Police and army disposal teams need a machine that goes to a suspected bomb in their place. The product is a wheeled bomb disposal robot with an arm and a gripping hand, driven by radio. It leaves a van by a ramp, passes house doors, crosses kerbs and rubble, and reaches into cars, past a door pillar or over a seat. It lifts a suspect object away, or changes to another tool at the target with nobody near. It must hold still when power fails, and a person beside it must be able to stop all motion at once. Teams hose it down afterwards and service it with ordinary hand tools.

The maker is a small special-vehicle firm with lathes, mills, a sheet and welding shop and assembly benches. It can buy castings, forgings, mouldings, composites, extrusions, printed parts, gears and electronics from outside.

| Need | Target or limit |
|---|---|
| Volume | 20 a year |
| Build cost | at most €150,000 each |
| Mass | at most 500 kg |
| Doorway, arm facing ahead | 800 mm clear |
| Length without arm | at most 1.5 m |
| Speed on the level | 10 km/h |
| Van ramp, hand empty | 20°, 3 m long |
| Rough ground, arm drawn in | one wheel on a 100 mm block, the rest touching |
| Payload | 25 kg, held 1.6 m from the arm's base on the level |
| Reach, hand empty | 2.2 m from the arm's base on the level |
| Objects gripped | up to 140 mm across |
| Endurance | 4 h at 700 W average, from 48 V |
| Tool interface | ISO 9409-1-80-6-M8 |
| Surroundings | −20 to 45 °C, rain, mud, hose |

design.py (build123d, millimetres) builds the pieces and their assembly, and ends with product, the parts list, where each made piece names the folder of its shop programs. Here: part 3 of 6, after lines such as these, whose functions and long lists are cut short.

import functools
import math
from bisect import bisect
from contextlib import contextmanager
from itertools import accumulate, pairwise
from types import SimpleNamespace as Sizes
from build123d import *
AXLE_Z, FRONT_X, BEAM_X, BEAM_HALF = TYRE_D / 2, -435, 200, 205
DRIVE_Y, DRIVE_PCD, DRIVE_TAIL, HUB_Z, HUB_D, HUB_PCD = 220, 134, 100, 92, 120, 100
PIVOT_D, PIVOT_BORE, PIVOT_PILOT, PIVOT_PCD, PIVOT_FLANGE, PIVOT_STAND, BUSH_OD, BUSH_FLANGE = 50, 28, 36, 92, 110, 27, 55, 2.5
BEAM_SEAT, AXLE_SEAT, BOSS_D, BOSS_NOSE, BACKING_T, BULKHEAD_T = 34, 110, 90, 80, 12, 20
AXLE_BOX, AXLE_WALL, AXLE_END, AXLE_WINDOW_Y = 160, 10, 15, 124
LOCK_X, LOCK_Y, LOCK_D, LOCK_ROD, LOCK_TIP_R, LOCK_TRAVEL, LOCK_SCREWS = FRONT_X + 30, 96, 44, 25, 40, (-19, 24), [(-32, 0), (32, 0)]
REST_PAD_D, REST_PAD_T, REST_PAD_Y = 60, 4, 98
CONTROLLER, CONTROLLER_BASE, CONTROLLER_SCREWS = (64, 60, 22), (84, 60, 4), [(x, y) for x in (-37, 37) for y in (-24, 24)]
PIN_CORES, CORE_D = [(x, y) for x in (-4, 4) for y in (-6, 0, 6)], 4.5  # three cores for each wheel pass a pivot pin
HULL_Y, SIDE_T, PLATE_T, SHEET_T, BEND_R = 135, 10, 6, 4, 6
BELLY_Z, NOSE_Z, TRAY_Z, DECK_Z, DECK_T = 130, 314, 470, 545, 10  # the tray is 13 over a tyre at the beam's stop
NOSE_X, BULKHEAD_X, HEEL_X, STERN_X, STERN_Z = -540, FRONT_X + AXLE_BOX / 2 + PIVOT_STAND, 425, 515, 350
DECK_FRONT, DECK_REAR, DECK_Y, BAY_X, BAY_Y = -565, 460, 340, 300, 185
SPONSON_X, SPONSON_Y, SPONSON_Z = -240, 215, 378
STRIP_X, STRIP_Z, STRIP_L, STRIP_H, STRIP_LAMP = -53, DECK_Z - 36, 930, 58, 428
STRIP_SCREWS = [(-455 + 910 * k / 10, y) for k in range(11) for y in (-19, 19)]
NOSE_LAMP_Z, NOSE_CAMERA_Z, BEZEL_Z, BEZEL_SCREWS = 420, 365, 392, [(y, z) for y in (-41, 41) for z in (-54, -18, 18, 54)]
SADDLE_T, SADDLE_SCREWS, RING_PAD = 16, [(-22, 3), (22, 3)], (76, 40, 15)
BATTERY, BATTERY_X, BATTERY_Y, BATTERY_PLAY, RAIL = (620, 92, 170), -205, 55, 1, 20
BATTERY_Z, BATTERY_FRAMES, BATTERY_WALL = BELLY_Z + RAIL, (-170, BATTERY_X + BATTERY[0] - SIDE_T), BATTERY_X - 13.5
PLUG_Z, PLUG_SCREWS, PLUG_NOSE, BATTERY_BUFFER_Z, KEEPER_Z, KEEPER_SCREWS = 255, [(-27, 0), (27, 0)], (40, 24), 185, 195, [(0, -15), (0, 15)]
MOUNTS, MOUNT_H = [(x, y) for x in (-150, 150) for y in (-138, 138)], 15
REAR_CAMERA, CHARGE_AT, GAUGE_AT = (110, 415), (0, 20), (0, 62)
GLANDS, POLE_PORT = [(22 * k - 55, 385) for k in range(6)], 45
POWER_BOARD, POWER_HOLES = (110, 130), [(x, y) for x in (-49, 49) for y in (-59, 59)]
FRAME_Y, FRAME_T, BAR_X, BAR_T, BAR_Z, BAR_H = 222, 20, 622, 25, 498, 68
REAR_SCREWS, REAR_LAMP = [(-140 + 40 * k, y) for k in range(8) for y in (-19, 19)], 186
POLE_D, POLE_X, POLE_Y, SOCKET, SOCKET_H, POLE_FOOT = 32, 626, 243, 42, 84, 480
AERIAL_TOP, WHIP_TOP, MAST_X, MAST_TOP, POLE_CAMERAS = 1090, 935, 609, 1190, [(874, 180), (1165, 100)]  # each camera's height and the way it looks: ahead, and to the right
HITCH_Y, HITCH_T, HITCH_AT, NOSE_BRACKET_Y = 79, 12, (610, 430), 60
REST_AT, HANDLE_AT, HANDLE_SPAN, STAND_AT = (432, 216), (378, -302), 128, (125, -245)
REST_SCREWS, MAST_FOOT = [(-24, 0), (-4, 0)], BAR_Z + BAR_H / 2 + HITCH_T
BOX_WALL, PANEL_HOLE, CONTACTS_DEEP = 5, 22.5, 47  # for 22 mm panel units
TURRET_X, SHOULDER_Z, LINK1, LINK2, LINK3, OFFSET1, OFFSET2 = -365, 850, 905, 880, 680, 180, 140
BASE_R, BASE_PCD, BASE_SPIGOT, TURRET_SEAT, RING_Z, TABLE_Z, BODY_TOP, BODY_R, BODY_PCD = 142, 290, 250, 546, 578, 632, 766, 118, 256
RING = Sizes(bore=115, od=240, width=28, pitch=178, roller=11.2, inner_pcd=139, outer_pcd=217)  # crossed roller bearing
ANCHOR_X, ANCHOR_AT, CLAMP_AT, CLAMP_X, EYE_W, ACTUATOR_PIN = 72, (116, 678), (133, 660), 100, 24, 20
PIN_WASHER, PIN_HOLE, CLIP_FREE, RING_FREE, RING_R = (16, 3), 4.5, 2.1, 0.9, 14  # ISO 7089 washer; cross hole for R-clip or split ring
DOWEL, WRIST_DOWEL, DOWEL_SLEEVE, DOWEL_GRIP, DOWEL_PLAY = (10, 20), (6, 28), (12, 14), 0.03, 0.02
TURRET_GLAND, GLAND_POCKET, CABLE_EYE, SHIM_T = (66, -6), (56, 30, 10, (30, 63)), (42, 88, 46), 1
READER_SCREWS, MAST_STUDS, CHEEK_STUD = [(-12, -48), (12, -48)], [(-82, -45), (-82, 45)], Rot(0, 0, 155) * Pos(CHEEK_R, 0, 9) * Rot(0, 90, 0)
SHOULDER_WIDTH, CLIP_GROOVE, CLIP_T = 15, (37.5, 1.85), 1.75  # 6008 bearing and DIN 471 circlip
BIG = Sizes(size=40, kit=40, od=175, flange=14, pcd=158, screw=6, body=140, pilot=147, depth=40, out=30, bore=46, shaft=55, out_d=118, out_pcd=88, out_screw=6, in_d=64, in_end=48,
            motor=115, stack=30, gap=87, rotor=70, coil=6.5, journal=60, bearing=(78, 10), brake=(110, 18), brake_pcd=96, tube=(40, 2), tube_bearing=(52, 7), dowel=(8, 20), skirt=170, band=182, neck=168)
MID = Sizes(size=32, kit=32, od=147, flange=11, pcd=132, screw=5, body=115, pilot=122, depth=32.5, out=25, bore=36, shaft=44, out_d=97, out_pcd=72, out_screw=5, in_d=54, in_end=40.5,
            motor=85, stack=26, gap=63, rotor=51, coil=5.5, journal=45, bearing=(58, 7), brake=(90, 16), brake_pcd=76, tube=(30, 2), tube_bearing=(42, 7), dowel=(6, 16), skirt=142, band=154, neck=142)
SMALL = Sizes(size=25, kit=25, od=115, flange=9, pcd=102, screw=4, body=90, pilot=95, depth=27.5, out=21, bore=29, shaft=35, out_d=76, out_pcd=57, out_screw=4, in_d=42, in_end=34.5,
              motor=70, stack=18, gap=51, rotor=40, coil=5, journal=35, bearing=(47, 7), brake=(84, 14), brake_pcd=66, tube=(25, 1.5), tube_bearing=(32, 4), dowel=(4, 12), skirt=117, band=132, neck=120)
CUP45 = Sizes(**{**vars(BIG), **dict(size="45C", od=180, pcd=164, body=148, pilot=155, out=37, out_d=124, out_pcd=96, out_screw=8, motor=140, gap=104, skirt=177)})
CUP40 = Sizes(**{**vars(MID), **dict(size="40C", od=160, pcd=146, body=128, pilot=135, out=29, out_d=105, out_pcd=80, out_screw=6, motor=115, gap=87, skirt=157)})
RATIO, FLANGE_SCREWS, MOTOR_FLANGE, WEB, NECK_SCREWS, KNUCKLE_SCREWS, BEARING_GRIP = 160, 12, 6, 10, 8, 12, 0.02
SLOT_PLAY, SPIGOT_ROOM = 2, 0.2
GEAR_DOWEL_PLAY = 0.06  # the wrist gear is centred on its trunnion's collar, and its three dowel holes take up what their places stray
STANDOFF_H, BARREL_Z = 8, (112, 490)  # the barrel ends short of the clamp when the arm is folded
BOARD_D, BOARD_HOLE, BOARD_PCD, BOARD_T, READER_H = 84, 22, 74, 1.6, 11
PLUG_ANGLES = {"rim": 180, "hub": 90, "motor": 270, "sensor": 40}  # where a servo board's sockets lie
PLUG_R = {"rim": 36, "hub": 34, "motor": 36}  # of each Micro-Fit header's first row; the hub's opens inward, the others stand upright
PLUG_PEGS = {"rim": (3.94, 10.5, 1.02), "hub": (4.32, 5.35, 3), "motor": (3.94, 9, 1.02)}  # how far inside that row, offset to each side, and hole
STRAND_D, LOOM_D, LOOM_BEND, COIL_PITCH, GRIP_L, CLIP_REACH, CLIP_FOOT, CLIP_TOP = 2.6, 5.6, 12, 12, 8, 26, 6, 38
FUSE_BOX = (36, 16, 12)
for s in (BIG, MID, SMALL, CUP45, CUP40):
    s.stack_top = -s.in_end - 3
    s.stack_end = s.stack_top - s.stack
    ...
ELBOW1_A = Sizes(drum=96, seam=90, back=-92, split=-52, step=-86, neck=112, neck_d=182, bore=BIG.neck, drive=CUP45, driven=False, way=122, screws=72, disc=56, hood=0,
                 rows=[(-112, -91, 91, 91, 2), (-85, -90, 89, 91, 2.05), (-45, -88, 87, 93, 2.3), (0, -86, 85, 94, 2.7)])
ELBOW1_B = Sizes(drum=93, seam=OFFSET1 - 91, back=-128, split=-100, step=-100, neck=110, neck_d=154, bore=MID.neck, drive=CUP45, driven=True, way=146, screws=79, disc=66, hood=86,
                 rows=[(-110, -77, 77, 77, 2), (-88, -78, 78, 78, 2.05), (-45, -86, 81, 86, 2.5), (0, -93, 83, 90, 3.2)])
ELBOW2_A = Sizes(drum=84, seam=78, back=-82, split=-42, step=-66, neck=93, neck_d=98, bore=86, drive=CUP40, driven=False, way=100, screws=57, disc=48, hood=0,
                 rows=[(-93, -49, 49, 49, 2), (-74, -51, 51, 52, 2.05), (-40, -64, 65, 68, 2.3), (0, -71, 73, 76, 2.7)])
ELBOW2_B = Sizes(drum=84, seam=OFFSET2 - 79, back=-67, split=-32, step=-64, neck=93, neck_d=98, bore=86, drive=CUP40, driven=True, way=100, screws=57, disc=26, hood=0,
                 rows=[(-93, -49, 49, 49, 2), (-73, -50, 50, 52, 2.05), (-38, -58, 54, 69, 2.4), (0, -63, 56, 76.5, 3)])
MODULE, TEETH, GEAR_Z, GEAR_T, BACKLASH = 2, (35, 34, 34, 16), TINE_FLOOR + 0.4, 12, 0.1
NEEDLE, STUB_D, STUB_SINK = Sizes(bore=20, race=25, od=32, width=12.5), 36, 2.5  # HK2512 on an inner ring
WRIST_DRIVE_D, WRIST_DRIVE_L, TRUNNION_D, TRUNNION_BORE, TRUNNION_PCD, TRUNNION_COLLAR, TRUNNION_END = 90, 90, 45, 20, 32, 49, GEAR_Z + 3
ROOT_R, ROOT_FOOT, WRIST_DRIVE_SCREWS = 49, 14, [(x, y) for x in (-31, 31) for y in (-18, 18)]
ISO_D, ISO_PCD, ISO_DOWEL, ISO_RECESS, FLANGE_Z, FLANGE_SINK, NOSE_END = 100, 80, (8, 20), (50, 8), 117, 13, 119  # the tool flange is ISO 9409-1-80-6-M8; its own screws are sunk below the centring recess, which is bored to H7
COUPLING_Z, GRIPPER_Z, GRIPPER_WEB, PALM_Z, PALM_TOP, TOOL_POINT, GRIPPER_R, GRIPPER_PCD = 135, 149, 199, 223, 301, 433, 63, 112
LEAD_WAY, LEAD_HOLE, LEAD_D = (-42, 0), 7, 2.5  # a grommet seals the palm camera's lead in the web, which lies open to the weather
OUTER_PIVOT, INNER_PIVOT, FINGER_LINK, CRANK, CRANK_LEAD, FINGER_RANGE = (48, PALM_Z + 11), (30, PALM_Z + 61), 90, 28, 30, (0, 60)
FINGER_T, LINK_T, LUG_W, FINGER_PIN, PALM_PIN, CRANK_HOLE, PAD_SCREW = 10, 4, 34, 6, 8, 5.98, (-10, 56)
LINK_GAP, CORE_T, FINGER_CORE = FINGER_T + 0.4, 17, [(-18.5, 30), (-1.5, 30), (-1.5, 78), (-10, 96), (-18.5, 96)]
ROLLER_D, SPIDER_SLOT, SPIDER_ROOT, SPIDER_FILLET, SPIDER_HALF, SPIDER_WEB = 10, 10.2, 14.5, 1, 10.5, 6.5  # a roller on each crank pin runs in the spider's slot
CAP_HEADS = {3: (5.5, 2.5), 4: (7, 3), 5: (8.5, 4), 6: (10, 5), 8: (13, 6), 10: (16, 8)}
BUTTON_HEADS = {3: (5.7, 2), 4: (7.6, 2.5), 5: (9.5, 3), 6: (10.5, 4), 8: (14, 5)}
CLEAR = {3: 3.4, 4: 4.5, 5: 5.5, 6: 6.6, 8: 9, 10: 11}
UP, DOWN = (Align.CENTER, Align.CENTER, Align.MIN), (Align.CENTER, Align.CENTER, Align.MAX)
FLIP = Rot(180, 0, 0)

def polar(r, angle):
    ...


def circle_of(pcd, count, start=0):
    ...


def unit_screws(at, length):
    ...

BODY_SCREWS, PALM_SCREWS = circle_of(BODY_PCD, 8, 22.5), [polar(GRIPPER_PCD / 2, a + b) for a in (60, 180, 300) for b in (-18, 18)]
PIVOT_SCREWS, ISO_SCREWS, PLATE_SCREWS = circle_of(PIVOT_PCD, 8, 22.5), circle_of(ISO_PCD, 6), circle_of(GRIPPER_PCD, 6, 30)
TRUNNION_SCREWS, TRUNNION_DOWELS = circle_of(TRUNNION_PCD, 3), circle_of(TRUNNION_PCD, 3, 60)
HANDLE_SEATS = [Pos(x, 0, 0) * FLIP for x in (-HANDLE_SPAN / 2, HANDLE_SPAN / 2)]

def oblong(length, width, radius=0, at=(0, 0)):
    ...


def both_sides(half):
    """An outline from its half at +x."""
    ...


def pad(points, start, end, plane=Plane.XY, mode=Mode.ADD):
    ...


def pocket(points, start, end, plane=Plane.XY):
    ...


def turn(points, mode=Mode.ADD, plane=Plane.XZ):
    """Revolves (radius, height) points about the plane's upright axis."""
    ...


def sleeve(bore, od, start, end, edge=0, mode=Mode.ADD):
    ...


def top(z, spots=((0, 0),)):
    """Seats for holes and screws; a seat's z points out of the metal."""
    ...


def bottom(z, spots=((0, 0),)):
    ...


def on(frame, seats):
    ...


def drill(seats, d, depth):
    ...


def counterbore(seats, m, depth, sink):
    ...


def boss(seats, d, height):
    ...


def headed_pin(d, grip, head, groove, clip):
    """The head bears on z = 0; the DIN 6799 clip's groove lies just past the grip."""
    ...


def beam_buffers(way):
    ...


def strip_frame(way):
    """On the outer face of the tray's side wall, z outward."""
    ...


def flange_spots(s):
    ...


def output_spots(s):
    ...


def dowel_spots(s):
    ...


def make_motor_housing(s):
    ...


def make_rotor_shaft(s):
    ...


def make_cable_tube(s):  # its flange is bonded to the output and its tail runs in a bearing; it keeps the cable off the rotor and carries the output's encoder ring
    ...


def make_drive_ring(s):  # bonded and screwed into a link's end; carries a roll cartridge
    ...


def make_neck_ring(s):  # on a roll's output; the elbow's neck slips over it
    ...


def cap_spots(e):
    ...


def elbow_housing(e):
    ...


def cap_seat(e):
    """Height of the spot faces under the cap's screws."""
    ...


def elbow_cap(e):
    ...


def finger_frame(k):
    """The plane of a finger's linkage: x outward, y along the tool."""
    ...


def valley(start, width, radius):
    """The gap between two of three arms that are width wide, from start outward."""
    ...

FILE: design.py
def make_palm():
    slot = LINK_GAP + 2 * LINK_T + 0.4
    with BuildPart() as palm:
        turn([(28, PALM_Z - 2), (47.95, PALM_Z - 2, -0.5), (47.95, PALM_Z), (GRIPPER_R, PALM_Z), (GRIPPER_R, PALM_Z + 5, -0.5), (57, PALM_Z + 5), (57, PALM_Z + 22), (42, PALM_TOP - 8, 4), (24, PALM_TOP - 8),
              (24, PALM_TOP, -1), (10.05, PALM_TOP), (10.05, PALM_Z + 40), (20, PALM_Z + 40), (20, PALM_Z + 36), (28, PALM_Z + 36)])
        for k in range(3):
            plane = Plane.XY.rotated((0, 0, 120 * k))
            for corner, start in ((35, PALM_Z + 5), (19, PALM_Z + 42)):
                pocket(valley(corner, LUG_W, 6.5), start, PALM_TOP, plane)
            pocket(oblong(60, slot, slot / 2, (43, 0)), PALM_Z - 2, PALM_TOP, plane)
            drill(on(finger_frame(k), top(LUG_W / 2, [OUTER_PIVOT, INNER_PIVOT])), PALM_PIN, LUG_W)
        drill(top(PALM_Z + 5, PALM_SCREWS), CLEAR[4], 5)
    return palm.part


def make_spider():  # z = 0 is the middle of the slots; each lip bears the drive's whole force, either way
    slot, floor = SPIDER_SLOT / 2, SPIDER_WEB - SPIDER_HALF
    with BuildPart() as spider:
        turn([(3.3, -SPIDER_HALF), (27, -SPIDER_HALF), (27, -slot), (SPIDER_ROOT, -slot, SPIDER_FILLET), (SPIDER_ROOT, slot, SPIDER_FILLET), (27, slot), (27, SPIDER_HALF), (5.75, SPIDER_HALF), (5.75, floor, 0.5), (3.3, floor)])
        for k in range(3):
            pocket(valley(12, FINGER_T, 4.5), -SPIDER_HALF, SPIDER_HALF, Plane.XY.rotated((0, 0, 120 * k)))
    return spider.part


def crank_tip():
    return polar(CRANK, 180 + CRANK_LEAD)


def make_outer_link():  # bowed, with the crank that the spider turns
    with BuildPart() as link:
        with BuildSketch():
            SlotArc(Edge.make_three_point_arc((0, 0), (7, FINGER_LINK / 2), (0, FINGER_LINK)), 14)
            with Locations(Pos(*polar(CRANK / 2, 180 + CRANK_LEAD)) * Rot(0, 0, CRANK_LEAD)):
                SlotCenterToCenter(CRANK, 13)
            Circle(8)
        extrude(amount=LINK_T)
        drill(top(LINK_T), PALM_PIN + 3, LINK_T)
        drill(top(LINK_T, [(0, FINGER_LINK)]), FINGER_PIN, LINK_T)
        drill(top(LINK_T, [crank_tip()]), CRANK_HOLE, LINK_T)
    return link.part


def make_inner_link():
    with BuildPart() as link:
        with BuildSketch():
            with Locations((0, FINGER_LINK / 2)):
                SlotCenterToCenter(FINGER_LINK, 12, rotation=90)
            Circle(8)
        extrude(amount=LINK_T)
        drill(top(LINK_T), PALM_PIN + 3, LINK_T)
        drill(top(LINK_T, [(0, FINGER_LINK)]), FINGER_PIN, LINK_T)
    return link.part


def make_link_bush():  # pressed into both plates of a pair
    gap, end, bore, r = LINK_GAP / 2, LINK_GAP / 2 + LINK_T, PALM_PIN / 2, PALM_PIN / 2 + 1.515
    with BuildPart() as bush:
        turn([(bore, -end), (r, -end, -0.3), (r, -gap), (bore + 3, -gap), (bore + 3, gap), (r, gap), (r, end, -0.3), (bore, end)])
    return bush.part


def make_finger():  # the origin is the inner link's pin
    x, y = OUTER_PIVOT[0] - INNER_PIVOT[0], OUTER_PIVOT[1] - INNER_PIVOT[1]
    with BuildPart() as finger:
        pad([(x - 5, y - 9, 6), (x + 9, y - 5, 6), (7, 4, 10), (-5, 24, 6), (-5, 76, 3), (-15, 76, 3), (-15, 14, 10), (-6, -4, 10)], -FINGER_T / 2, FINGER_T / 2)
        drill(top(FINGER_T / 2, [(0, 0), (x, y)]), FINGER_PIN, FINGER_T)
        drill(top(FINGER_T / 2, [PAD_SCREW]), 4, FINGER_T)
    return finger.part


def make_finger_core():
    with BuildPart() as core:
        pad(FINGER_CORE, -CORE_T / 2, CORE_T / 2)
        pocket(oblong(10.4, 46.3, at=(-10, 53.15)), -5.2, 5.2)
        drill(top(CORE_T / 2, [PAD_SCREW]), CLEAR[4], 5)
    return core.part


def make_finger_pad():  # the three V faces close on a wire
    nose = [(-22.5, -12.5), (-29, -1.5), (-29, 1.5), (-22.5, 12.5)]
    with BuildPart() as rubber:
        pad([(-22.5, 33), (4, 33, 1), (4, 76, 8), (-5, 94, 1), (-22.5, 94)], -12.5, 12.5)
        pad(nose, -94, -33, Plane.XZ)
        pocket(FINGER_CORE, -CORE_T / 2, CORE_T / 2)
        for k in range(9):  # ribs on the gripping face
            pocket([*((x + 1.2, z) for x, z in nose), (-31, 12.5), (-31, -12.5)], -40.25 - 6 * k, -37.75 - 6 * k, Plane.XZ)
        drill(top(12.5, [PAD_SCREW]), 8.4, 5)
    return rubber.part


def make_palm_pin():
    with BuildPart() as pin:
        headed_pin(PALM_PIN, LUG_W, 1.8, 5, 0.8)
    return pin.part


def make_finger_pin():
    with BuildPart() as pin:
        headed_pin(FINGER_PIN, LINK_GAP + 2 * LINK_T, 1.8, 5, 0.8)
    return pin.part


# ======== Circuit boards ========

def make_servo_board():
    with BuildPart() as board:
        sleeve(BOARD_HOLE, BOARD_D, 0, BOARD_T)
        drill(top(BOARD_T, circle_of(BOARD_PCD, 3)), 3.2, BOARD_T)
        for name, (inside, side, hole) in PLUG_PEGS.items():
            drill(on(Rot(0, 0, PLUG_ANGLES[name]), top(BOARD_T, [(PLUG_R[name] - inside, y) for y in (-side, side)])), hole, BOARD_T)
    return board.part


def make_power_board():
    with BuildPart() as board:
        pad(oblong(*POWER_BOARD), 0, BOARD_T)
        drill(top(BOARD_T, POWER_HOLES), 3.2, BOARD_T)
    return board.part


# ======== The pieces that come in several sizes ========

def make_motor_housing_45c():
    return make_motor_housing(CUP45)


def make_motor_housing_40c():
    return make_motor_housing(CUP40)


def make_cable_tube_45c():
    return make_cable_tube(CUP45)


def make_cable_tube_40c():
    return make_cable_tube(CUP40)


def make_motor_housing_40():
    return make_motor_housing(BIG)


def make_motor_housing_32():
    return make_motor_housing(MID)


def make_motor_housing_25():
    return make_motor_housing(SMALL)


def make_rotor_shaft_40():
    return make_rotor_shaft(BIG)


def make_rotor_shaft_32():
    return make_rotor_shaft(MID)


def make_rotor_shaft_25():
    return make_rotor_shaft(SMALL)


def make_cable_tube_40():
    return make_cable_tube(BIG)


def make_cable_tube_32():
    return make_cable_tube(MID)


def make_cable_tube_25():
    return make_cable_tube(SMALL)


def make_drive_ring_40():
    return make_drive_ring(BIG)


def make_drive_ring_32():
    return make_drive_ring(MID)


def make_drive_ring_25():
    return make_drive_ring(SMALL)


def make_neck_ring_40():
    return make_neck_ring(BIG)


def make_neck_ring_32():
    return make_neck_ring(MID)


def make_first_elbow_housing():
    return elbow_housing(ELBOW1_A)


def make_first_elbow_yoke():
    return elbow_housing(ELBOW1_B)


def make_second_elbow_housing():
    return elbow_housing(ELBOW2_A)


def make_second_elbow_yoke():
    return elbow_housing(ELBOW2_B)


def make_first_elbow_cap():
    return elbow_cap(ELBOW1_A)


def make_first_yoke_cap():  # turned, with two grooves round its rim
    e, mouth = ELBOW1_B, ELBOW1_B.way / 2 - 0.05
    grooves = [(e.hood - depth, e.split - z - step) for z in (5, 12) for depth, step in ((0, 0), (1, 0), (1, 2), (0, 2))]
    with BuildPart() as cap:
        turn([(0, e.back + 5), (mouth - 14, e.back + 5), (mouth - 4, e.back + 15), (mouth - 4, e.split + 3), (mouth, e.split + 3, -0.5), (mouth, e.split), (e.hood, e.split, -0.5), *grooves,
              (e.hood, e.back + 10, 3), (e.disc, e.back, 3), (e.disc - 8, e.back), (e.disc - 11, e.back + 1.5), (0, e.back + 1.5)])
        counterbore(bottom(e.back, cap_spots(e)), 4, e.split - e.back, cap_seat(e) - e.back)
    return cap.part


def make_second_elbow_cap():
    return elbow_cap(ELBOW2_A)


def make_second_yoke_cap():
    return elbow_cap(ELBOW2_B)


# ======== Bought parts and units, drawn to their outside sizes ========

def make_screw(standard, m, length):
    with BuildPart() as screw:
        shank = [(0, -length), (m / 2, -length, -0.1 * m)]
        if standard == "ISO4762":
            head, key, high = *CAP_HEADS[m], m
            turn([*shank, (m / 2, 0), (head / 2, 0), (head / 2, m, -0.08 * m), (0, m)])
        elif standard == "ISO7380":
            head, key, high = *BUTTON_HEADS[m], 0.55 * m
            turn([*shank, (m / 2, 0), (head / 2, 0), (head / 2, 0.1 * m), (0.42 * m, high), (0, high)])
        elif standard == "ISO10642":
            key, high = BUTTON_HEADS[m][1], 0
            turn([*shank, (m / 2, -0.62 * m), (1.12 * m, 0), (0, 0)])
        else:
            key, high = m / 2, 0
            turn([*shank, (m / 2, 0), (0, 0)])
        pocket(circle_of(key / math.cos(math.pi / 6), 6), high - 0.4 * m, high)
    return screw.part


def make_ring(bore, od, start, end, edge=0):
    """Bearing rings, seals, clips, magnet rings and the like."""
    with BuildPart() as ring:
        sleeve(bore, od, start, end, edge)
    return ring.part


def make_inner_ring(bore, od, width):
    return make_ring(bore, (bore + od) / 2 - 0.2, 0, width, 0.3)


def make_outer_ring(bore, od, width):
    return make_ring((bore + od) / 2 + 0.2, od, 0, width, 0.3)


def make_e_clip(groove, od, thickness, mouth):  # DIN 6799
    with BuildPart() as clip:
        sleeve(groove, od, 0, thickness)
        pocket(oblong(od, mouth, at=(-od / 2, 0)), 0, thickness)
    return clip.part


def make_circlip():  # DIN 471
    inner = CLIP_GROOVE[0] / 2
    with BuildPart() as clip:
        with BuildSketch():
            with Locations((0, 0.9)):
                Circle(inner + 3.5)
            with Locations((0, -inner - 2)):
                Rectangle(15.6, 7)
            Circle(inner, mode=Mode.SUBTRACT)
            Rectangle(5.6, 2 * inner, align=(Align.CENTER, Align.MAX), mode=Mode.SUBTRACT)
            with Locations((-5.3, -inner - 2.7), (5.3, -inner - 2.7)):
                Circle(1.25, mode=Mode.SUBTRACT)
        extrude(amount=CLIP_T)
    return clip.part


def make_turned(points):
    with BuildPart() as part:
        turn(points)
    return part.part


def make_lip_seal(s):  # stretched over the reducer's body, above the screw heads; drawn free, its lip 0.6 into the face that turns
    start, lip, seat = s.flange + s.screw + 0.5, s.out - 1.4, s.body / 2 - 0.3
    rim = seat + (12.8 if s is SMALL else 6.8)
    return make_turned([(seat, start), (rim, start), (rim, lip - 3), (seat + 2.5, lip - 2.6), (rim, lip - 0.8), (rim - 1, lip), (seat, lip - 1.8)])


def make_pin_grommet():  # slit to each hole and drawn free: the pin's bore squeezes it onto the cores
    with BuildPart() as grommet:
        sleeve(0, PIVOT_BORE + 2.4, 0, 16, 2)
        drill(top(16, PIN_CORES), CORE_D, 16)
    return grommet.part


def make_pivot_seal():  # a V-ring on the pin's collar, whose lip presses 0.6 into the beam
    lip = PIVOT_STAND + 0.6
    return make_turned([(32.7, 14.5), (36, 14.5), (36, 20.5), (34.5, 21.5), (40, lip - 1), (39, lip), (32.7, 22.5)])


def make_reducer_housing(s):
    with BuildPart() as housing:
        turn([(s.shaft / 2 + 0.4, -s.depth), (s.body / 2, -s.depth, -0.8), (s.body / 2, 0), (s.od / 2, 0), (s.od / 2, s.flange), (s.body / 2, s.flange), (s.body / 2, s.out - 3, -0.8),
              (s.out_d / 2 + 0.4, s.out - 3), (s.out_d / 2 + 0.4, 2), (s.shaft / 2 + 0.4, 2)])
        drill(top(s.flange, flange_spots(s)), CLEAR[s.screw], s.flange)
    return housing.part


def make_reducer_output(s):
    with BuildPart() as output:
        turn([(s.shaft / 2 + 0.4, 2.3), (s.out_d / 2, 2.3), (s.out_d / 2, s.out, -0.5), (s.tube[0] / 2, s.out), (s.tube[0] / 2, s.out - 8), (s.shaft / 2 + 0.4, s.out - 8)])
        drill(top(s.out, output_spots(s)), s.out_screw, 2.2 * s.out_screw)
        drill(top(s.out, dowel_spots(s)), s.dowel[0] + DOWEL_PLAY, s.dowel[1] / 2)
    return output.part


def make_wave_generator(s):
    return make_turned([(s.bore / 2, -s.in_end), (s.in_d / 2, -s.in_end, -0.3), (s.in_d / 2, -s.depth - 0.4), (s.shaft / 2, -s.depth - 0.4), (s.shaft / 2, s.out - 9), (s.bore / 2, s.out - 9)])


def make_stator(s):
    coil_in, coil_out = max(s.gap, s.in_d + 10) / 2 + 1, s.motor / 2 - 2.5
    return make_turned([(s.gap / 2, s.stack_end), (coil_in, s.stack_end), (coil_in, s.stack_end - s.coil, 2), (coil_out, s.stack_end - s.coil, 2), (coil_out, s.stack_end), (s.motor / 2, s.stack_end),
                        (s.motor / 2, s.stack_top), (coil_out, s.stack_top), (coil_out, s.stack_top + s.coil, 2), (coil_in, s.stack_top + s.coil, 2), (coil_in, s.stack_top), (s.gap / 2, s.stack_top)])


def make_rotor(s):
    return make_ring(s.rotor, s.gap - 1.2, s.stack_end, s.stack_top)


def make_brake_body(s):
    with BuildPart() as brake:
        turn([(s.journal / 2 + 1, s.brake_end), (s.brake[0] / 2, s.brake_end, -0.5), (s.brake[0] / 2, s.tail), (s.journal / 2 + 10.4, s.tail), (s.journal / 2 + 10.4, s.tail - 6.4), (s.journal / 2 + 1, s.tail - 6.4)])
        counterbore(bottom(s.brake_end, circle_of(s.brake_pcd, 3, 60)), 4, s.brake[1], s.brake[1] - 6)
        drill(bottom(s.brake_end, circle_of(BOARD_PCD, 3)), 3, 7)
    return brake.part


def make_brake_disc(s):
    with BuildPart() as disc:
        sleeve(s.journal + 0.06, s.journal + 20, s.tail - 6, s.tail - 1)
        pad(oblong(2, 14, at=(s.journal / 2 + 0.05, 0)), s.tail - 6, s.tail - 1)
    return disc.part


def tracks(s):
    """Bore and outside of the motor's and the output's encoder ring."""
    return (s.journal + 0.06, s.journal + 6), (s.tube[0], s.bore - 1)


def make_motor_encoder(s):
    return make_ring(*tracks(s)[0], s.brake_end - 5, s.brake_end - 1)


def make_output_encoder(s):
    return make_ring(*tracks(s)[1], s.brake_end - 5, s.brake_end - 1)


def make_encoder_reader(s):  # z = 0 lies on the brake; a head stands 0.3 over the middle of each ring's track
    with BuildPart() as reader:
        sleeve(BOARD_HOLE, BOARD_D, 6, 8)
        for way, (bore, od) in zip((1, -1), tracks(s)):
            pad(oblong(6, 3, at=(0, way * (bore + od) / 4)), 5.3, 6)
        boss(top(0, circle_of(BOARD_PCD, 3)), 6, READER_H)
        drill(top(READER_H, circle_of(BOARD_PCD, 3)), CLEAR[3], READER_H)
    return reader.part


def make_turret_bearing_outer():
    with BuildPart() as ring:
        r, half, middle, edge = RING.pitch / 2 + 0.25, RING.roller * 0.707, RING.width / 2, -RING.width * 0.05
        turn([(r, 0), (RING.od / 2, 0, edge), (RING.od / 2, RING.width, edge), (r, RING.width), (r, middle + half), (r + half, middle), (r, middle - half)])  # the V is the rollers' track
        drill(top(RING.width, circle_of(RING.outer_pcd, 12)), CLEAR[8], RING.width)
        drill(top(RING.width, circle_of(RING.outer_pcd, 12)), 14, 8.6)
    return ring.part


def make_turret_bearing_inner():
    with BuildPart() as ring:
        r, half, middle, edge = RING.pitch / 2, RING.roller * 0.707, RING.width / 2, -RING.width * 0.05
        turn([(RING.bore / 2, 0, edge), (r - 0.25, 0), (r - 0.25, middle - half), (r, middle - half), (r + half, middle), (r, middle + half), (r - 0.25, middle + half), (r - 0.25, RING.width), (RING.bore / 2, RING.width, edge)])
        drill(top(RING.width, circle_of(RING.inner_pcd, 12)), 8, RING.width)
    return ring.part


def make_shoulder_reader():
    with BuildPart() as reader:
        pad(oblong(32, 26, 3, (0, -41)), 0, 8)
        drill(top(8, READER_SCREWS), CLEAR[3], 8)
    return reader.part


def make_wheel_motor():
    with BuildPart() as drive:
        turn([(0, -30), (DRIVE_TAIL / 2 - 6, -30, 2), (DRIVE_TAIL / 2 - 6, -16), (DRIVE_TAIL / 2, -16, -1), (DRIVE_TAIL / 2, 0), (DRIVE_PCD / 2 + 8, 0), (DRIVE_PCD / 2 + 8, 10, -1), (57, 10), (57, 40), (59, 40), (59, 76, -1),
              (32.4, 76), (32.4, 46), (0, 46)])
        drill(top(10, circle_of(DRIVE_PCD, 6, 30)), CLEAR[8], 10)
    return drive.part


def make_wheel_hub():
    with BuildPart() as hub:
        turn([(0, 46.4), (32, 46.4), (32, 76.4), (HUB_D / 2, 76.4), (HUB_D / 2, HUB_Z, -0.5), (0, HUB_Z)])
        drill(top(HUB_Z, circle_of(HUB_PCD, 6)), 10, 15.6)
    return hub.part


def make_lock_nut():
    with BuildPart() as nut:
        sleeve(45, 65, 0, 10, 0.5)
        with PolarLocations(32.5, 4):
            Box(5, 6, 10, align=UP, mode=Mode.SUBTRACT)
    return nut.part


def make_mount_nut():
    with BuildPart() as nut:
        pad(circle_of(8.08, 6), 0, 3.2)
        sleeve(0, 6.4, 3.2, 5)
        drill(top(5), 4, 5)
    return nut.part


def make_dowel(d, length):  # ISO 2338
    return make_turned([(0, 0), (d / 2, 0, -0.1 * d), (d / 2, length, -0.1 * d), (0, length)])


def make_rubber_mount():
    with BuildPart() as mount:
        turn([(0, -10), (2, -10), (2, 0), (7.5, 0), (7.5, MOUNT_H), (2, MOUNT_H), (2, MOUNT_H + 10), (0, MOUNT_H + 10)])
    return mount.part


def make_gland():
    with BuildPart() as gland:
        turn([(3, -8), (6, -8), (6, 5.5), (8.4, 5.5), (8.4, 17), (6, 22), (3, 22)])
        pad(circle_of(17.3, 6, 30), 0, 3.5)
        drill(top(22), 6, 30)
    return gland.part


def make_cable_grip(bore):  # slit, and drawn free: the bore squeezes it onto the loom
    return make_ring(LOOM_D, bore + 0.6, 0, GRIP_L, 1)


def make_lead_grommet():  # slit, and drawn free: the hole squeezes it onto the lead
    return make_ring(LEAD_D, LEAD_HOLE + 0.8, 0, 7, 0.8)

def make_cable_clip():  # stands under a board's screw and holds the loom over its plug
    eye = Pos(CLIP_REACH, 0)
    with BuildPart() as clip:
        turn([(0, 0), (2.6, 0), (2.6, 1), (3.5, 2), (3.5, CLIP_FOOT), (0, CLIP_FOOT)])
        pad([(2, 3), (5.5, 3), (7.5, 9.5), (CLIP_REACH - 4, CLIP_TOP - GRIP_L), (CLIP_REACH - 4, CLIP_TOP), (CLIP_REACH - 7, CLIP_TOP), (4, CLIP_FOOT + 2), (4, CLIP_FOOT), (2, CLIP_FOOT)], -2, 2, Plane.XZ)
        boss(on(eye, top(CLIP_TOP - GRIP_L)), 11, GRIP_L)
        drill(on(eye, top(CLIP_TOP)), LOOM_D, GRIP_L)
        drill(top(CLIP_FOOT), CLEAR[3], CLIP_FOOT)
    return clip.part


def make_fuse_box():
    length, width, height = FUSE_BOX
    with BuildPart() as box:
        pad(oblong(length, width, 3), 0, height)
        pad(oblong(11, 4, 1), height, height + 6)  # the blade fuse
    return box.part


def make_standoff():
    with BuildPart() as post:
        pad(circle_of(6.3, 6), 0, STANDOFF_H)
        sleeve(0, 3, -4, 0)
        drill(top(STANDOFF_H), 3, 6)
    return post.part


def make_battery():  # z runs from the plug's end to the handle, y upward
    length, width, height = BATTERY
    with BuildPart() as pack:
        pad(oblong(width, height, 5, (0, BATTERY_Z + height / 2)), 0, length)
        pocket(oblong(PLUG_NOSE[0] + 0.6, PLUG_NOSE[1] + 0.6, 4, (0, PLUG_Z)), 0, 16)
        pad(both_sides([(26, length + 24, 4), (26, length), (36, length), (36, length + 32, 10)]), -PLUG_Z - 26, -PLUG_Z - 14, Plane.XZ)
    return pack.part


def make_battery_socket():  # z = 0 lies on the wall
    with BuildPart() as socket:
        pad(oblong(70, 36, 4), 0, 6)
        pad(oblong(*PLUG_NOSE, 4), 6, 28)
        chamfer(socket.edges().group_by(Axis.Z)[-1], 3)
        sleeve(0, 30, -20, 0)
        drill(top(6, PLUG_SCREWS), CLEAR[5], 6)
    return socket.part


def make_wheel_controller():
    with BuildPart() as controller:
        pad(oblong(*CONTROLLER_BASE[:2], 3), 0, CONTROLLER_BASE[2])
        pad(oblong(*CONTROLLER[:2], 3), 0, CONTROLLER[2])
        drill(top(CONTROLLER_BASE[2], CONTROLLER_SCREWS), CLEAR[3], CONTROLLER_BASE[2])
    return controller.part


def make_axle_lock():  # z = 0 lies under the nose floor
    low, high = LOCK_TRAVEL
    with BuildPart() as case:
        pad(oblong(84, LOCK_D + 2, 8), -10, 0)
        sleeve(0, LOCK_D, 0, 70)
        pad(oblong(30, 30, 3), 70, 97)  # valve
        turn([(0, -10), (LOCK_ROD / 2 + 0.05, -10), (LOCK_ROD / 2 + 0.05, 33 + low), (16.05, 33 + low), (16.05, 41 + high), (0, 41 + high)], Mode.SUBTRACT)
        counterbore(bottom(-10, LOCK_SCREWS), 6, 10, 6.5)
    return case.part


def make_axle_lock_rod():
    tip = AXLE_Z + AXLE_BOX / 2 + REST_PAD_T - NOSE_Z + PLATE_T
    with BuildPart() as rod:
        with Locations((0, 0, tip + LOCK_TIP_R)):
            Sphere(LOCK_TIP_R)
        sleeve(0, LOCK_ROD, tip - 1, tip + 10, mode=Mode.INTERSECT)
        sleeve(0, LOCK_ROD, tip + 10, 33)
        sleeve(0, 32, 33, 41)
    return rod.part


def make_r_clip():  # DIN 11024, wire 4; the straight leg lies along x
    grip, loop, bend, y = PIN_WASHER[0] / 2 + 2.05, 9.6, 8, 12.8
    x = math.sqrt((grip + bend) ** 2 - y ** 2)
    back = -x - math.sqrt((bend + loop) ** 2 - (y - loop) ** 2)
    share, hug, tip = loop / (loop + bend), grip / (grip + bend), 76 + back - loop
    with BuildPart() as clip:
        with BuildLine() as wire:
            Line((tip, 0), (back, 0))
            arc = TangentArc((back, 0), (back - share * (x + back), loop + share * (y - loop)), tangent=(-1, 0))
            for end in ((-hug * x, hug * y), (hug * x, hug * y), (x + 0.77 * bend, y - 0.64 * bend)):
                arc = TangentArc(arc @ 1, end, tangent=arc % 1)
        with BuildSketch(Plane((tip, 0, 0), z_dir=(-1, 0, 0))):
            Circle(2)
        sweep(path=wire.line)
    return clip.part


def make_split_ring():  # its two turns are drawn as one
    with BuildPart() as ring:
        Torus(RING_R, 0.8)
    return ring.part


def make_charge_gauge():
    with BuildPart() as gauge:
        pad(oblong(70, 22, 3), 0, 2)
        for k in range(5):
            pocket(oblong(9, 10, 1, (12 * k - 24, 0)), 1.5, 2)
    return gauge.part


def make_tray_unit(size, lug=3):
    length, width, height = size
    with BuildPart() as unit:
        pad(oblong(length, width, 4), 0, height)
        pad(oblong(20, width + 22, 3), 0, lug)
        drill(top(lug, unit_screws((0, 0), width)), CLEAR[4], lug)
        for k in range(int(length // 12) * (width > 70)):
            pocket(oblong(5, width, at=(12 * k - length / 2 + 10, 0)), height - 5, height)
    return unit.part


def make_handle():
    with BuildPart() as handle:
        half = HANDLE_SPAN / 2
        pad([(-half - 6, 0), (-half + 6, 0), (-half + 6, 30, 6), (half - 6, 30, 6), (half - 6, 0), (half + 6, 0), (half + 6, 40, 14), (-half - 6, 40, 14)], -6, 6, Plane.XZ)
        drill(HANDLE_SEATS, 6, 14)
    return handle.part


def make_eye_bolt():
    with BuildPart() as eye:
        turn([(0, -17), (5, -17), (5, 0), (12.5, 0), (12.5, 7), (0, 7)])
        with Locations(Pos(0, 0, 22) * Rot(90, 0, 0)):
            Torus(17, 4.5)
    return eye.part


def make_lashing_ring():  # the ring hangs from its saddle and is drawn in one with it
    with BuildPart() as ring:
        pad(oblong(64, 28, 6), 0, SADDLE_T)
        with Locations((0, -24, SADDLE_T / 2)):
            Torus(19, 4.5)
        drill(top(SADDLE_T, SADDLE_SCREWS), CLEAR[8], SADDLE_T)
    return ring.part


def make_wing_screw():
    with BuildPart() as screw:
        turn([(0, -16), (2.5, -16, -0.5), (2.5, 0), (7, 0), (7, 5, -1), (0, 5)])
        pad(both_sides([(5, 4), (12, 8, 2), (12, 22, 3)]), -1.5, 1.5, Plane.YZ)
    return screw.part


def make_pole_camera():  # the stud on its ribbed back lies on the collar; the windows look the other way, along +z
    with BuildPart() as camera:
        turn([(0, -6), (3, -6), (3, 0), (13, 0), (13, 4), (18, 4), (18, 12), (0, 12)])
        pad(oblong(62, 100, 5), 9, 62)
        pad(oblong(68, 106, 3), 62, 67)
        for y in (22, 29, 36, 43):
            for way in (-1, 1):
                pocket(oblong(50, 4, at=(0, way * y)), 9, 12)
        boss(top(67, [(x, y) for x in (-29, 29) for y in (-48, 0, 48)]), 5.5, 3)  # the front plate's screws
        drill(top(67, [(0, -24), (0, 24)]), 34, 3)
    return camera.part


def make_clamping_lever():
    with BuildPart() as lever:
        turn([(0, -5), (2.5, -5), (2.5, 2), (7, 2), (7, 18, 2), (0, 18)])
        pad([(0, 8), (62, 16, 2), (62, 23, 2), (0, 17)], -4, 4, Plane.XZ)
    return lever.part


def make_actuator_case():  # z runs from the lower eye toward the rod
    with BuildPart() as case:
        pad([(-19, -19, 19), (19, -19, 19), (19, 38), (-19, 38)], -EYE_W / 2, EYE_W / 2, Plane.XZ)
        drill(on(Rot(90, 0, 0), top(EYE_W / 2)), ACTUATOR_PIN, EYE_W)
        pad(oblong(72, 160, 10, (0, 44)), 38, 84)
        lid = Pos(0, -36, 61) * Rot(90, 0, 0)
        pad(oblong(50, 38, 4), 0, 2, Plane(lid))  # the gearbox's lid
        boss(on(lid, top(2, [(x, y) for x in (-19, 19) for y in (-13, 13)])), 7, 2.5)
        pad(oblong(14, 12, 4, CABLE_EYE[:2]), CABLE_EYE[2], CABLE_EYE[2] + 12)
        drill([Pos(CABLE_EYE) * FLIP], 6.2, 12)
        pad(oblong(74, 74, 4), 84, BARREL_Z[0])
        pad(oblong(58, 58, -6, (0, 88)), 84, 325)
        for z in (104, 250, 325):
            pad(oblong(62, 62, -5, (0, 88)), z, z + 8)
    return case.part


def make_actuator_barrel():
    start, end = BARREL_Z
    with BuildPart() as barrel:
        pad(oblong(68, 68, -5), start, end - 10)
        for k in range(4):
            for y in (-15, 15):
                pocket(oblong(6, 6, at=(34, y)), start, end - 10, Plane.XY.rotated((0, 0, 90 * k)))
        pad(oblong(70, 70, 6), end - 10, end)
        drill(top(end), 25.2, end - start - 5)
    return barrel.part


def make_actuator_rod():  # z = 0 is the rod's eye
    with BuildPart() as rod:
        sleeve(0, 25, -390, -19)
        pad([(-17, 17, 17), (17, 17, 17), (17, -10), (10, -22), (-10, -22), (-17, -10)], -EYE_W / 2, EYE_W / 2, Plane.XZ)
        drill(on(Rot(90, 0, 0), top(EYE_W / 2)), ACTUATOR_PIN, EYE_W)
    return rod.part


def make_wrist_drive():  # z = 0 lies on the tine
    with BuildPart() as drive:
        turn([(0, -WRIST_DRIVE_L), (WRIST_DRIVE_D / 2, -WRIST_DRIVE_L, -1), (WRIST_DRIVE_D / 2, 0, -0.5), (20, 0), (20, 5, -0.5), (12.2, 5), (12.2, -15), (0, -15)])
        drill(top(0, WRIST_DRIVE_SCREWS), 5, 10)
    return drive.part


def gear(teeth):
    """Involute teeth of 20 degrees, one of them on +x, thinned for backlash."""
    pitch, pressure = MODULE * teeth / 2, math.radians(20)
    base, root, tip = pitch * math.cos(pressure), pitch - 1.25 * MODULE, pitch + MODULE
    radii = [base + (tip - base) * (k / 5) ** 2 for k in range(6)]
    halves = [math.degrees(math.pi / 2 / teeth - BACKLASH / 4 / pitch + math.tan(pressure) - pressure - math.tan(roll) + roll) for roll in (math.acos(min(1, base / r)) for r in radii)]
    with BuildSketch(Plane.XY.offset(GEAR_Z)) as outline:
        with BuildLine():
            for k in range(teeth):
                middle, following = 360 * k / teeth, 360 * (k + 1) / teeth
                for way in (-1, 1):
                    Line(polar(root, middle + way * halves[0]), polar(base, middle + way * halves[0]))
                    Spline([polar(r, middle + way * half) for r, half in zip(radii, halves)])
                ThreePointArc(polar(tip, middle - halves[-1]), polar(tip, middle), polar(tip, middle + halves[-1]))
                ThreePointArc(polar(root, middle + halves[0]), polar(root, (middle + following) / 2), polar(root, following - halves[0]))
        make_face()
    extrude(outline.sketch, amount=GEAR_T)


def make_wrist_drive_shaft():
    with BuildPart() as shaft:
        sleeve(0, 24, -14.6, GEAR_Z)
        gear(TEETH[-1])
    return shaft.part


def make_wrist_gear():
    face = GEAR_Z + GEAR_T
    with BuildPart() as wheel:
        gear(TEETH[0])
        drill(top(face), 20, GEAR_T)
        drill(bottom(GEAR_Z), TRUNNION_COLLAR + 0.04, TRUNNION_END - GEAR_Z)
        counterbore(top(face, TRUNNION_SCREWS), 6, GEAR_T, 4)
        drill(top(face, TRUNNION_DOWELS), WRIST_DOWEL[0] + GEAR_DOWEL_PLAY, GEAR_T)
    return wheel.part


def make_idler_gear():
    with BuildPart() as idler:
        gear(TEETH[1])
        drill(top(GEAR_Z + GEAR_T), NEEDLE.od - BEARING_GRIP, GEAR_T)
    return idler.part


def make_changer():  # the robot's side of the tool changer: its boss holds the locking balls and the spring contacts
    with BuildPart() as changer:
        turn([(0, FLANGE_Z), (ISO_D / 2 + 0.02, FLANGE_Z), (ISO_D / 2 + 0.02, FLANGE_Z - 3, -0.5), (53, FLANGE_Z - 3, -0.5), (53, COUPLING_Z, -0.5), (25, COUPLING_Z), (25, COUPLING_Z + 11, -1.5), (0, COUPLING_Z + 11)])
        counterbore(top(COUPLING_Z, ISO_SCREWS), 8, COUPLING_Z - FLANGE_Z, 8.3)
        width = ISO_DOWEL[0] + DOWEL_PLAY  # the flange's rim centres it, so the dowel has a radial slot
        pocket(oblong(width, width + SLOT_PLAY, width / 2, (0, ISO_PCD / 2)), FLANGE_Z, FLANGE_Z + ISO_DOWEL[1] / 2 + 1)
        boss(top(COUPLING_Z, circle_of(ISO_PCD, 2, 90)), 8, 8)  # guide pins
    return changer.part


def make_changer_plate():
    with BuildPart() as plate:
        sleeve(0, 2 * GRIPPER_R + 6, COUPLING_Z, GRIPPER_Z, 1)
        drill(bottom(COUPLING_Z), 50.04, 11.2)
        drill(bottom(COUPLING_Z, circle_of(ISO_PCD, 2, 90)), 8.04, 9)
        counterbore(bottom(COUPLING_Z, PLATE_SCREWS), 4, GRIPPER_Z - COUPLING_Z, 6)
    return plate.part


def make_video_unit():
    with BuildPart() as unit:
        pad(oblong(60, 40, 4), -22, 0)
    return unit.part


def make_gripper_drive():  # z = 0 lies on the body's web
    with BuildPart() as drive:
        turn([(0, -48), (35, -48, -1), (35, 0, -0.5), (11.95, 0), (11.95, 4), (6.1, 4), (6.1, -44), (0, -44)])
        drill(top(0, circle_of(58, 3, 60)), 5, 10)
    return drive.part


def make_gripper_screw():  # z = 0 carries the spider
    return make_turned([(0, -52), (6, -52), (6, 0), (3, 0), (3, -12), (0, -12)])


def make_window_unit(d, length, rim):
    """A round lamp or camera with its rim on z = 0."""
    return make_turned([(0, -length), (d / 2, -length), (d / 2, 0), (d / 2 + rim, 0), (d / 2 + rim, 2.5, -0.8), (d / 2 - 2, 2.5), (d / 2 - 3, 1), (0, 1.8)])


def make_contacts(width):
    """The block behind a panel switch, in outline"""
    with BuildPart() as block:
        pad(oblong(width, 38, 1), -CONTACTS_DEEP, -13)
    return block.part


def make_stud_unit(m, thread, steps):
    """A round unit that stands on its stud: steps of (diameter, height)."""
    points, z = [(0, -thread), (m / 2, -thread), (m / 2, 0)], 0
    for d, height in steps:
        points += [(d / 2, z), (d / 2, z + height)]
        z += height
    return make_turned([*points, (0, z)])


def make_aerial_spring():
    coils = [p for k in range(16) for p in ((10, 8 + 5 * k), (12.5, 10.5 + 5 * k))]
    return make_turned([(0, -12), (5, -12), (5, 0), (13, 0), (13, 8), *coils, (10, 88), (12, 88), (12, 100), (0, 100)])


# ======== Where each copy sits, what it moves with, and how it goes in ========

PLACES, BODIES, JOINS, JOINTS, COUPLES, DRIVES, LOOPS, STOPS, CABLES = {}, {"hull": []}, [], [], [], [], [], [], []
ORDERS, BOARDS, FOLLOWERS = [[]], {}, []
HERE, X, Y, Z = Location(), Vector(1, 0, 0), Vector(0, 1, 0), Vector(0, 0, 1)
SIDEWAYS, CROSSWAYS, SIDES = Rot(90, 0, 0), Plane.YZ.location, ((-1, "left"), (1, "right"))


def point(at, *spot):
    return list((at * Pos(*spot or (0, 0, 0))).position)


def heading(at, way=Z):
    return list((at * Pos(way)).position - at.position)


def place(piece, at, body):
    PLACES.setdefault(piece, []).append(at)
    copy = f"{piece}-{len(PLACES[piece])}"
    BODIES.setdefault(body, []).append(copy)
    return copy


def step(copies, at, way, travel):
    ORDERS[-1].append({"put": copies, "from": heading(at, way), "travel": travel} if ORDERS[-1] else {"put": copies})


def put(piece, at, body="hull", way=Z, travel=60, **joins):
    """One copy, which comes in along way in its own frame. joins: weld=copy, glue=copy and so on."""
    copy = place(piece, at, body)
    step([copy], at, way, travel)
    JOINS.extend([copy, other, how] for how, other in joins.items())
    return copy


def put_unit(parts, at, way=Z, travel=60):
    """The parts of one bought unit: (piece, body) or (piece, body, its own place)."""
    copies = [place(piece, own[0] if own else at, body) for piece, body, *own in parts]
    step(copies, at, way, travel)
    return copies


def fasten(piece, at, seats, body="hull", travel=None):
    """Screws, or other small parts that go in along their seats."""
    ways = {}
    for seat in on(at, seats):
        ways.setdefault(tuple(round(v, 3) for v in heading(seat)), []).append(seat)
    copies = []
    for alike in ways.values():
        copies += put_unit([(piece, body, seat) for seat in alike], alike[0], Z, travel or int(piece.rpartition("x")[2]) + 2)
    return copies


@contextmanager
def bench(name, at, way=Z, travel=200):
    """What is put inside is built aside, and then goes in as one."""
    ORDERS.append([])
    yield
    steps = ORDERS.pop()
    ORDERS[0].append({"group": name, "steps": steps})
    step(["@" + name], at, way, travel)


def hinge(name, on_body, moves, at, span=None, **more):
    JOINTS.append({"name": name, "type": "hinge", "on": on_body, "moves": moves, "at": point(at), "axis": heading(at), **({"range": list(span)} if span else {}), **more})


def fit_dowels(piece, at, seats, body, host, join="press"):
    JOINS.extend([dowel, host, join] for dowel in fasten(piece, at, seats, body, 36))


def fit_panel_unit(name, at, wall, body="hull", contacts=None):
    """A socket or switch through a wall, with its nut and contacts from behind."""
    put(name, at, body)
    put("Panel nut", at * Pos(0, 0, -wall) * FLIP, body, travel=14)
    if contacts:
        put(contacts, at, body, way=-Z, travel=10)


def fit_board(name, at, body):
    """A servo board on three standoffs; at lies on the face that carries them."""
    spots = circle_of(BOARD_PCD, 3)
    fasten("Standoff", at, top(0, spots), body, 8)
    put("Servo board", at * Pos(0, 0, STANDOFF_H), body, travel=20)
    fasten("Button screw M3x6", at, top(STANDOFF_H + BOARD_T, spots), body)
    BOARDS[name] = body, at * Pos(0, 0, STANDOFF_H + BOARD_T)


def fit_handle(at, under, screw):
    put("Handle", at, travel=20)
    fasten(screw, at * Pos(0, 0, -under), HANDLE_SEATS)


def weld_seams(*plates):
    """Each plate is welded to the next along its whole edge."""
    JOINS.extend([plate, following, "weld"] for plate, following in zip(plates, plates[1:]))


def fit_hull():
    """Every seam of the skin is welded without a break, and the hull is leak tested before it is coated."""
    wings = []
    belly = put("Belly", Pos((BULKHEAD_X + HEEL_X) / 2, 0, BELLY_Z - PLATE_T))
    for y in (-BATTERY_Y, BATTERY_Y):
        put("Battery rail", Pos((sum(BATTERY_FRAMES) + SIDE_T) / 2, y, BELLY_Z), weld=belly)
    sides = [put("Hull side", Pos(0, y, 0) * SIDEWAYS, way=Y, weld=belly) for y in (SIDE_T - HULL_Y, HULL_Y)]
    for y, side in zip((SIDE_T + BACKING_T - HULL_Y, HULL_Y - SIDE_T), sides):
        put("Pivot backing", Pos(BEAM_X, y, AXLE_Z) * SIDEWAYS, way=Y, travel=350, weld=side)
    inside = [put(name, Pos(x, 0, 0) * CROSSWAYS, way=Y, travel=350, weld=belly) for name, x in (("Battery wall", BATTERY_WALL), *(("Battery frame", x) for x in BATTERY_FRAMES))]
    walls = [put("Bulkhead", Pos(BULKHEAD_X, 0, 0) * CROSSWAYS, way=-Z), put("Nose floor", Pos(0, 0, NOSE_Z - PLATE_T), way=-Z), put("Nose wall", Pos(NOSE_X - PLATE_T, 0, 0) * CROSSWAYS, way=-Z),
             put("Stern plate", STERN), put("Stern wall", Pos(STERN_X, 0, 0) * CROSSWAYS)]
    walls.append(put("Nose doubler", Pos(0, 0, NOSE_Z), travel=160, weld=walls[1]))
    JOINS.extend([wall, side, "weld"] for wall in walls + inside for side in sides)
    bulkhead, nose_floor, nose_wall, stern_plate, stern_wall, _ = walls
    weld_seams(nose_wall, nose_floor, bulkhead, belly, stern_plate, stern_wall)
    for way, side in zip((-1, 1), sides):
        sponson = put("Sponson right" if way > 0 else "Sponson left", Pos(0, 0, SPONSON_Z), way=way * Y, travel=100, weld=side)
        for at in top(SPONSON_Z, beam_buffers(way)):
            put("Thread pad", at * Pos(0, 0, SHEET_T), weld=sponson)
            put("Buffer cup", at * FLIP, weld=sponson)
        for x in (SPONSON_X - SHEET_T, DECK_REAR - SHEET_T):
            wings.append(put("Sponson end", Pos(x + SHEET_T * (way < 0), 0, 0) * Rot(0, 0, 90 - 90 * way) * CROSSWAYS, way=X, travel=100, weld=sponson))
            weld_seams(wings[-1], side)
        wings.append(sponson)
    tray = put("Deck tray", Pos(0, 0, TRAY_Z), weld=sides[0])
    JOINS.extend([tray, plate, "weld"] for plate in (sides[1], nose_wall, stern_wall, *wings))
    for at in EYE_SEATS:
        put("Eye pad", at * Pos(0, 0, -SHEET_T) * FLIP, weld=tray)
    for at in RING_SEATS:
        put("Ring pad", at * Pos(0, 0, -SHEET_T - RING_PAD[2]), way=-Z, weld=tray)
    half = (BEND_R + SHEET_T) / 2
    corners = [put("Tray corner", Pos(x, way * (DECK_Y - half), TRAY_Z), travel=80, weld=tray) for x in (DECK_FRONT + half, DECK_REAR - half) for way in (-1, 1)]
    rib = put("Deck rib", Pos(TURRET_X + BASE_PCD / 2 + 20, 0, 0) * CROSSWAYS, way=Y, travel=80, weld=tray)
    bay = put("Bay wall", Pos(0, 0, TRAY_Z + SHEET_T), travel=80, weld=tray)
    with bench("deck", HERE, travel=60):
        deck = put("Deck", Pos(0, 0, DECK_Z), weld=tray)
        put("Turret ring", Pos(TURRET_X, 0, DECK_Z - DECK_T - 15), way=-Z, weld=deck)
    JOINS.extend([plate, deck, "weld"] for plate in (bay, rib, *corners))
    for way in (-1, 1):
        put("Nose bracket", Pos(NOSE_X - PLATE_T, way * NOSE_BRACKET_Y + HITCH_T / 2, 0) * SIDEWAYS, way=-X, weld=nose_wall)
        put("Hitch bracket", Pos(0, way * (HITCH_Y + HITCH_T / 2) + HITCH_T / 2, 0) * SIDEWAYS, way=X, weld=stern_wall)
        put("Frame arm", Pos(0, way * (FRAME_Y - FRAME_T / 2) + FRAME_T / 2, 0) * SIDEWAYS, way=X, weld=f"Sponson end-{3 + way}")
    bar = put("Rear bar", REAR_FACE, weld="Frame arm-1")
    JOINS.extend([bar, other, "weld"] for other in ("Frame arm-2", "Hitch bracket-1", "Hitch bracket-2"))
    put("Mast shelf", Pos(MAST_X, 0, MAST_FOOT - HITCH_T), weld=bar)
    for way in (-1, 1):
        put("Pole socket", Pos(POLE_X, way * POLE_Y, BAR_Z - BAR_H / 2), way=way * Y, weld=bar)


def fit_trim():
    """Lamps and cameras are bedded in PU sealant. Metal covers and motor flanges that have no gasket go on with a liquid one"""
    for at, strip, screws, lamp in [(strip_frame(way), "Side strip", STRIP_SCREWS, STRIP_LAMP) for way in (-1, 1)] + [(REAR_FACE, "Rear strip", REAR_SCREWS, REAR_LAMP)]:
        copy = put(strip, at)
        fasten("Button screw M4x10", at, top(SHEET_T, screws))
        for x in (-lamp, lamp):
            put("Edge lamp", at * Pos(x, 0, SHEET_T), glue=copy)
    nose = Pos(NOSE_X - PLATE_T, 0, 0) * Rot(0, -90, 0)
    put("Camera", Pos(0, 0, NOSE_CAMERA_Z) * nose, glue="Nose wall-1")
    put("Edge lamp", Pos(0, 0, NOSE_LAMP_Z) * nose, glue="Nose wall-1")
    bezel = Pos(0, 0, BEZEL_Z) * nose * Rot(0, 0, 90)
    put("Nose bezel", bezel)
    fasten("Button screw M4x10", bezel, top(SHEET_T, BEZEL_SCREWS))
    fasten("Gland", Pos(STERN_X, 0, 0) * CROSSWAYS, top(PLATE_T, GLANDS), travel=12)
    put("Camera", Pos(STERN_X + PLATE_T, *REAR_CAMERA) * CROSSWAYS, glue="Stern wall-1")
    fasten("Lashing eye", HERE, EYE_SEATS, travel=20)
    for at in RING_SEATS:
        put("Lashing ring", at, travel=20)
        fasten("Cap screw M8x35", at, top(SADDLE_T, SADDLE_SCREWS))
    fit_tilt_sensor(HULL_SENSOR, "hull")
    hitch = Pos(HITCH_AT[0], HITCH_Y + HITCH_T, HITCH_AT[1]) * ALONG_Y * Rot(0, 0, -90)
    pin, washer = fit_clevis_pin("Hitch pin", hitch, 2 * (HITCH_Y + HITCH_T), "hull")
    put("R-clip", washer * Pos(0, 0, CLIP_FREE), way=-X, travel=50, snap=pin)


def fit_pin(pin, at, grip, body):
    put(pin, at, body, travel=grip + 12)
    put("E-clip", at * Pos(0, 0, -grip - 0.25) * FLIP, body, way=X, travel=12)


def fit_clevis_pin(pin, at, grip, body):
    """Gives the pin, and the washer's outer face."""
    copy, under = put(pin, at, body, travel=grip + 22), at * Pos(0, 0, -grip) * FLIP
    put("Pin washer", under, body, travel=20)
    return copy, under * Pos(0, 0, PIN_WASHER[1])
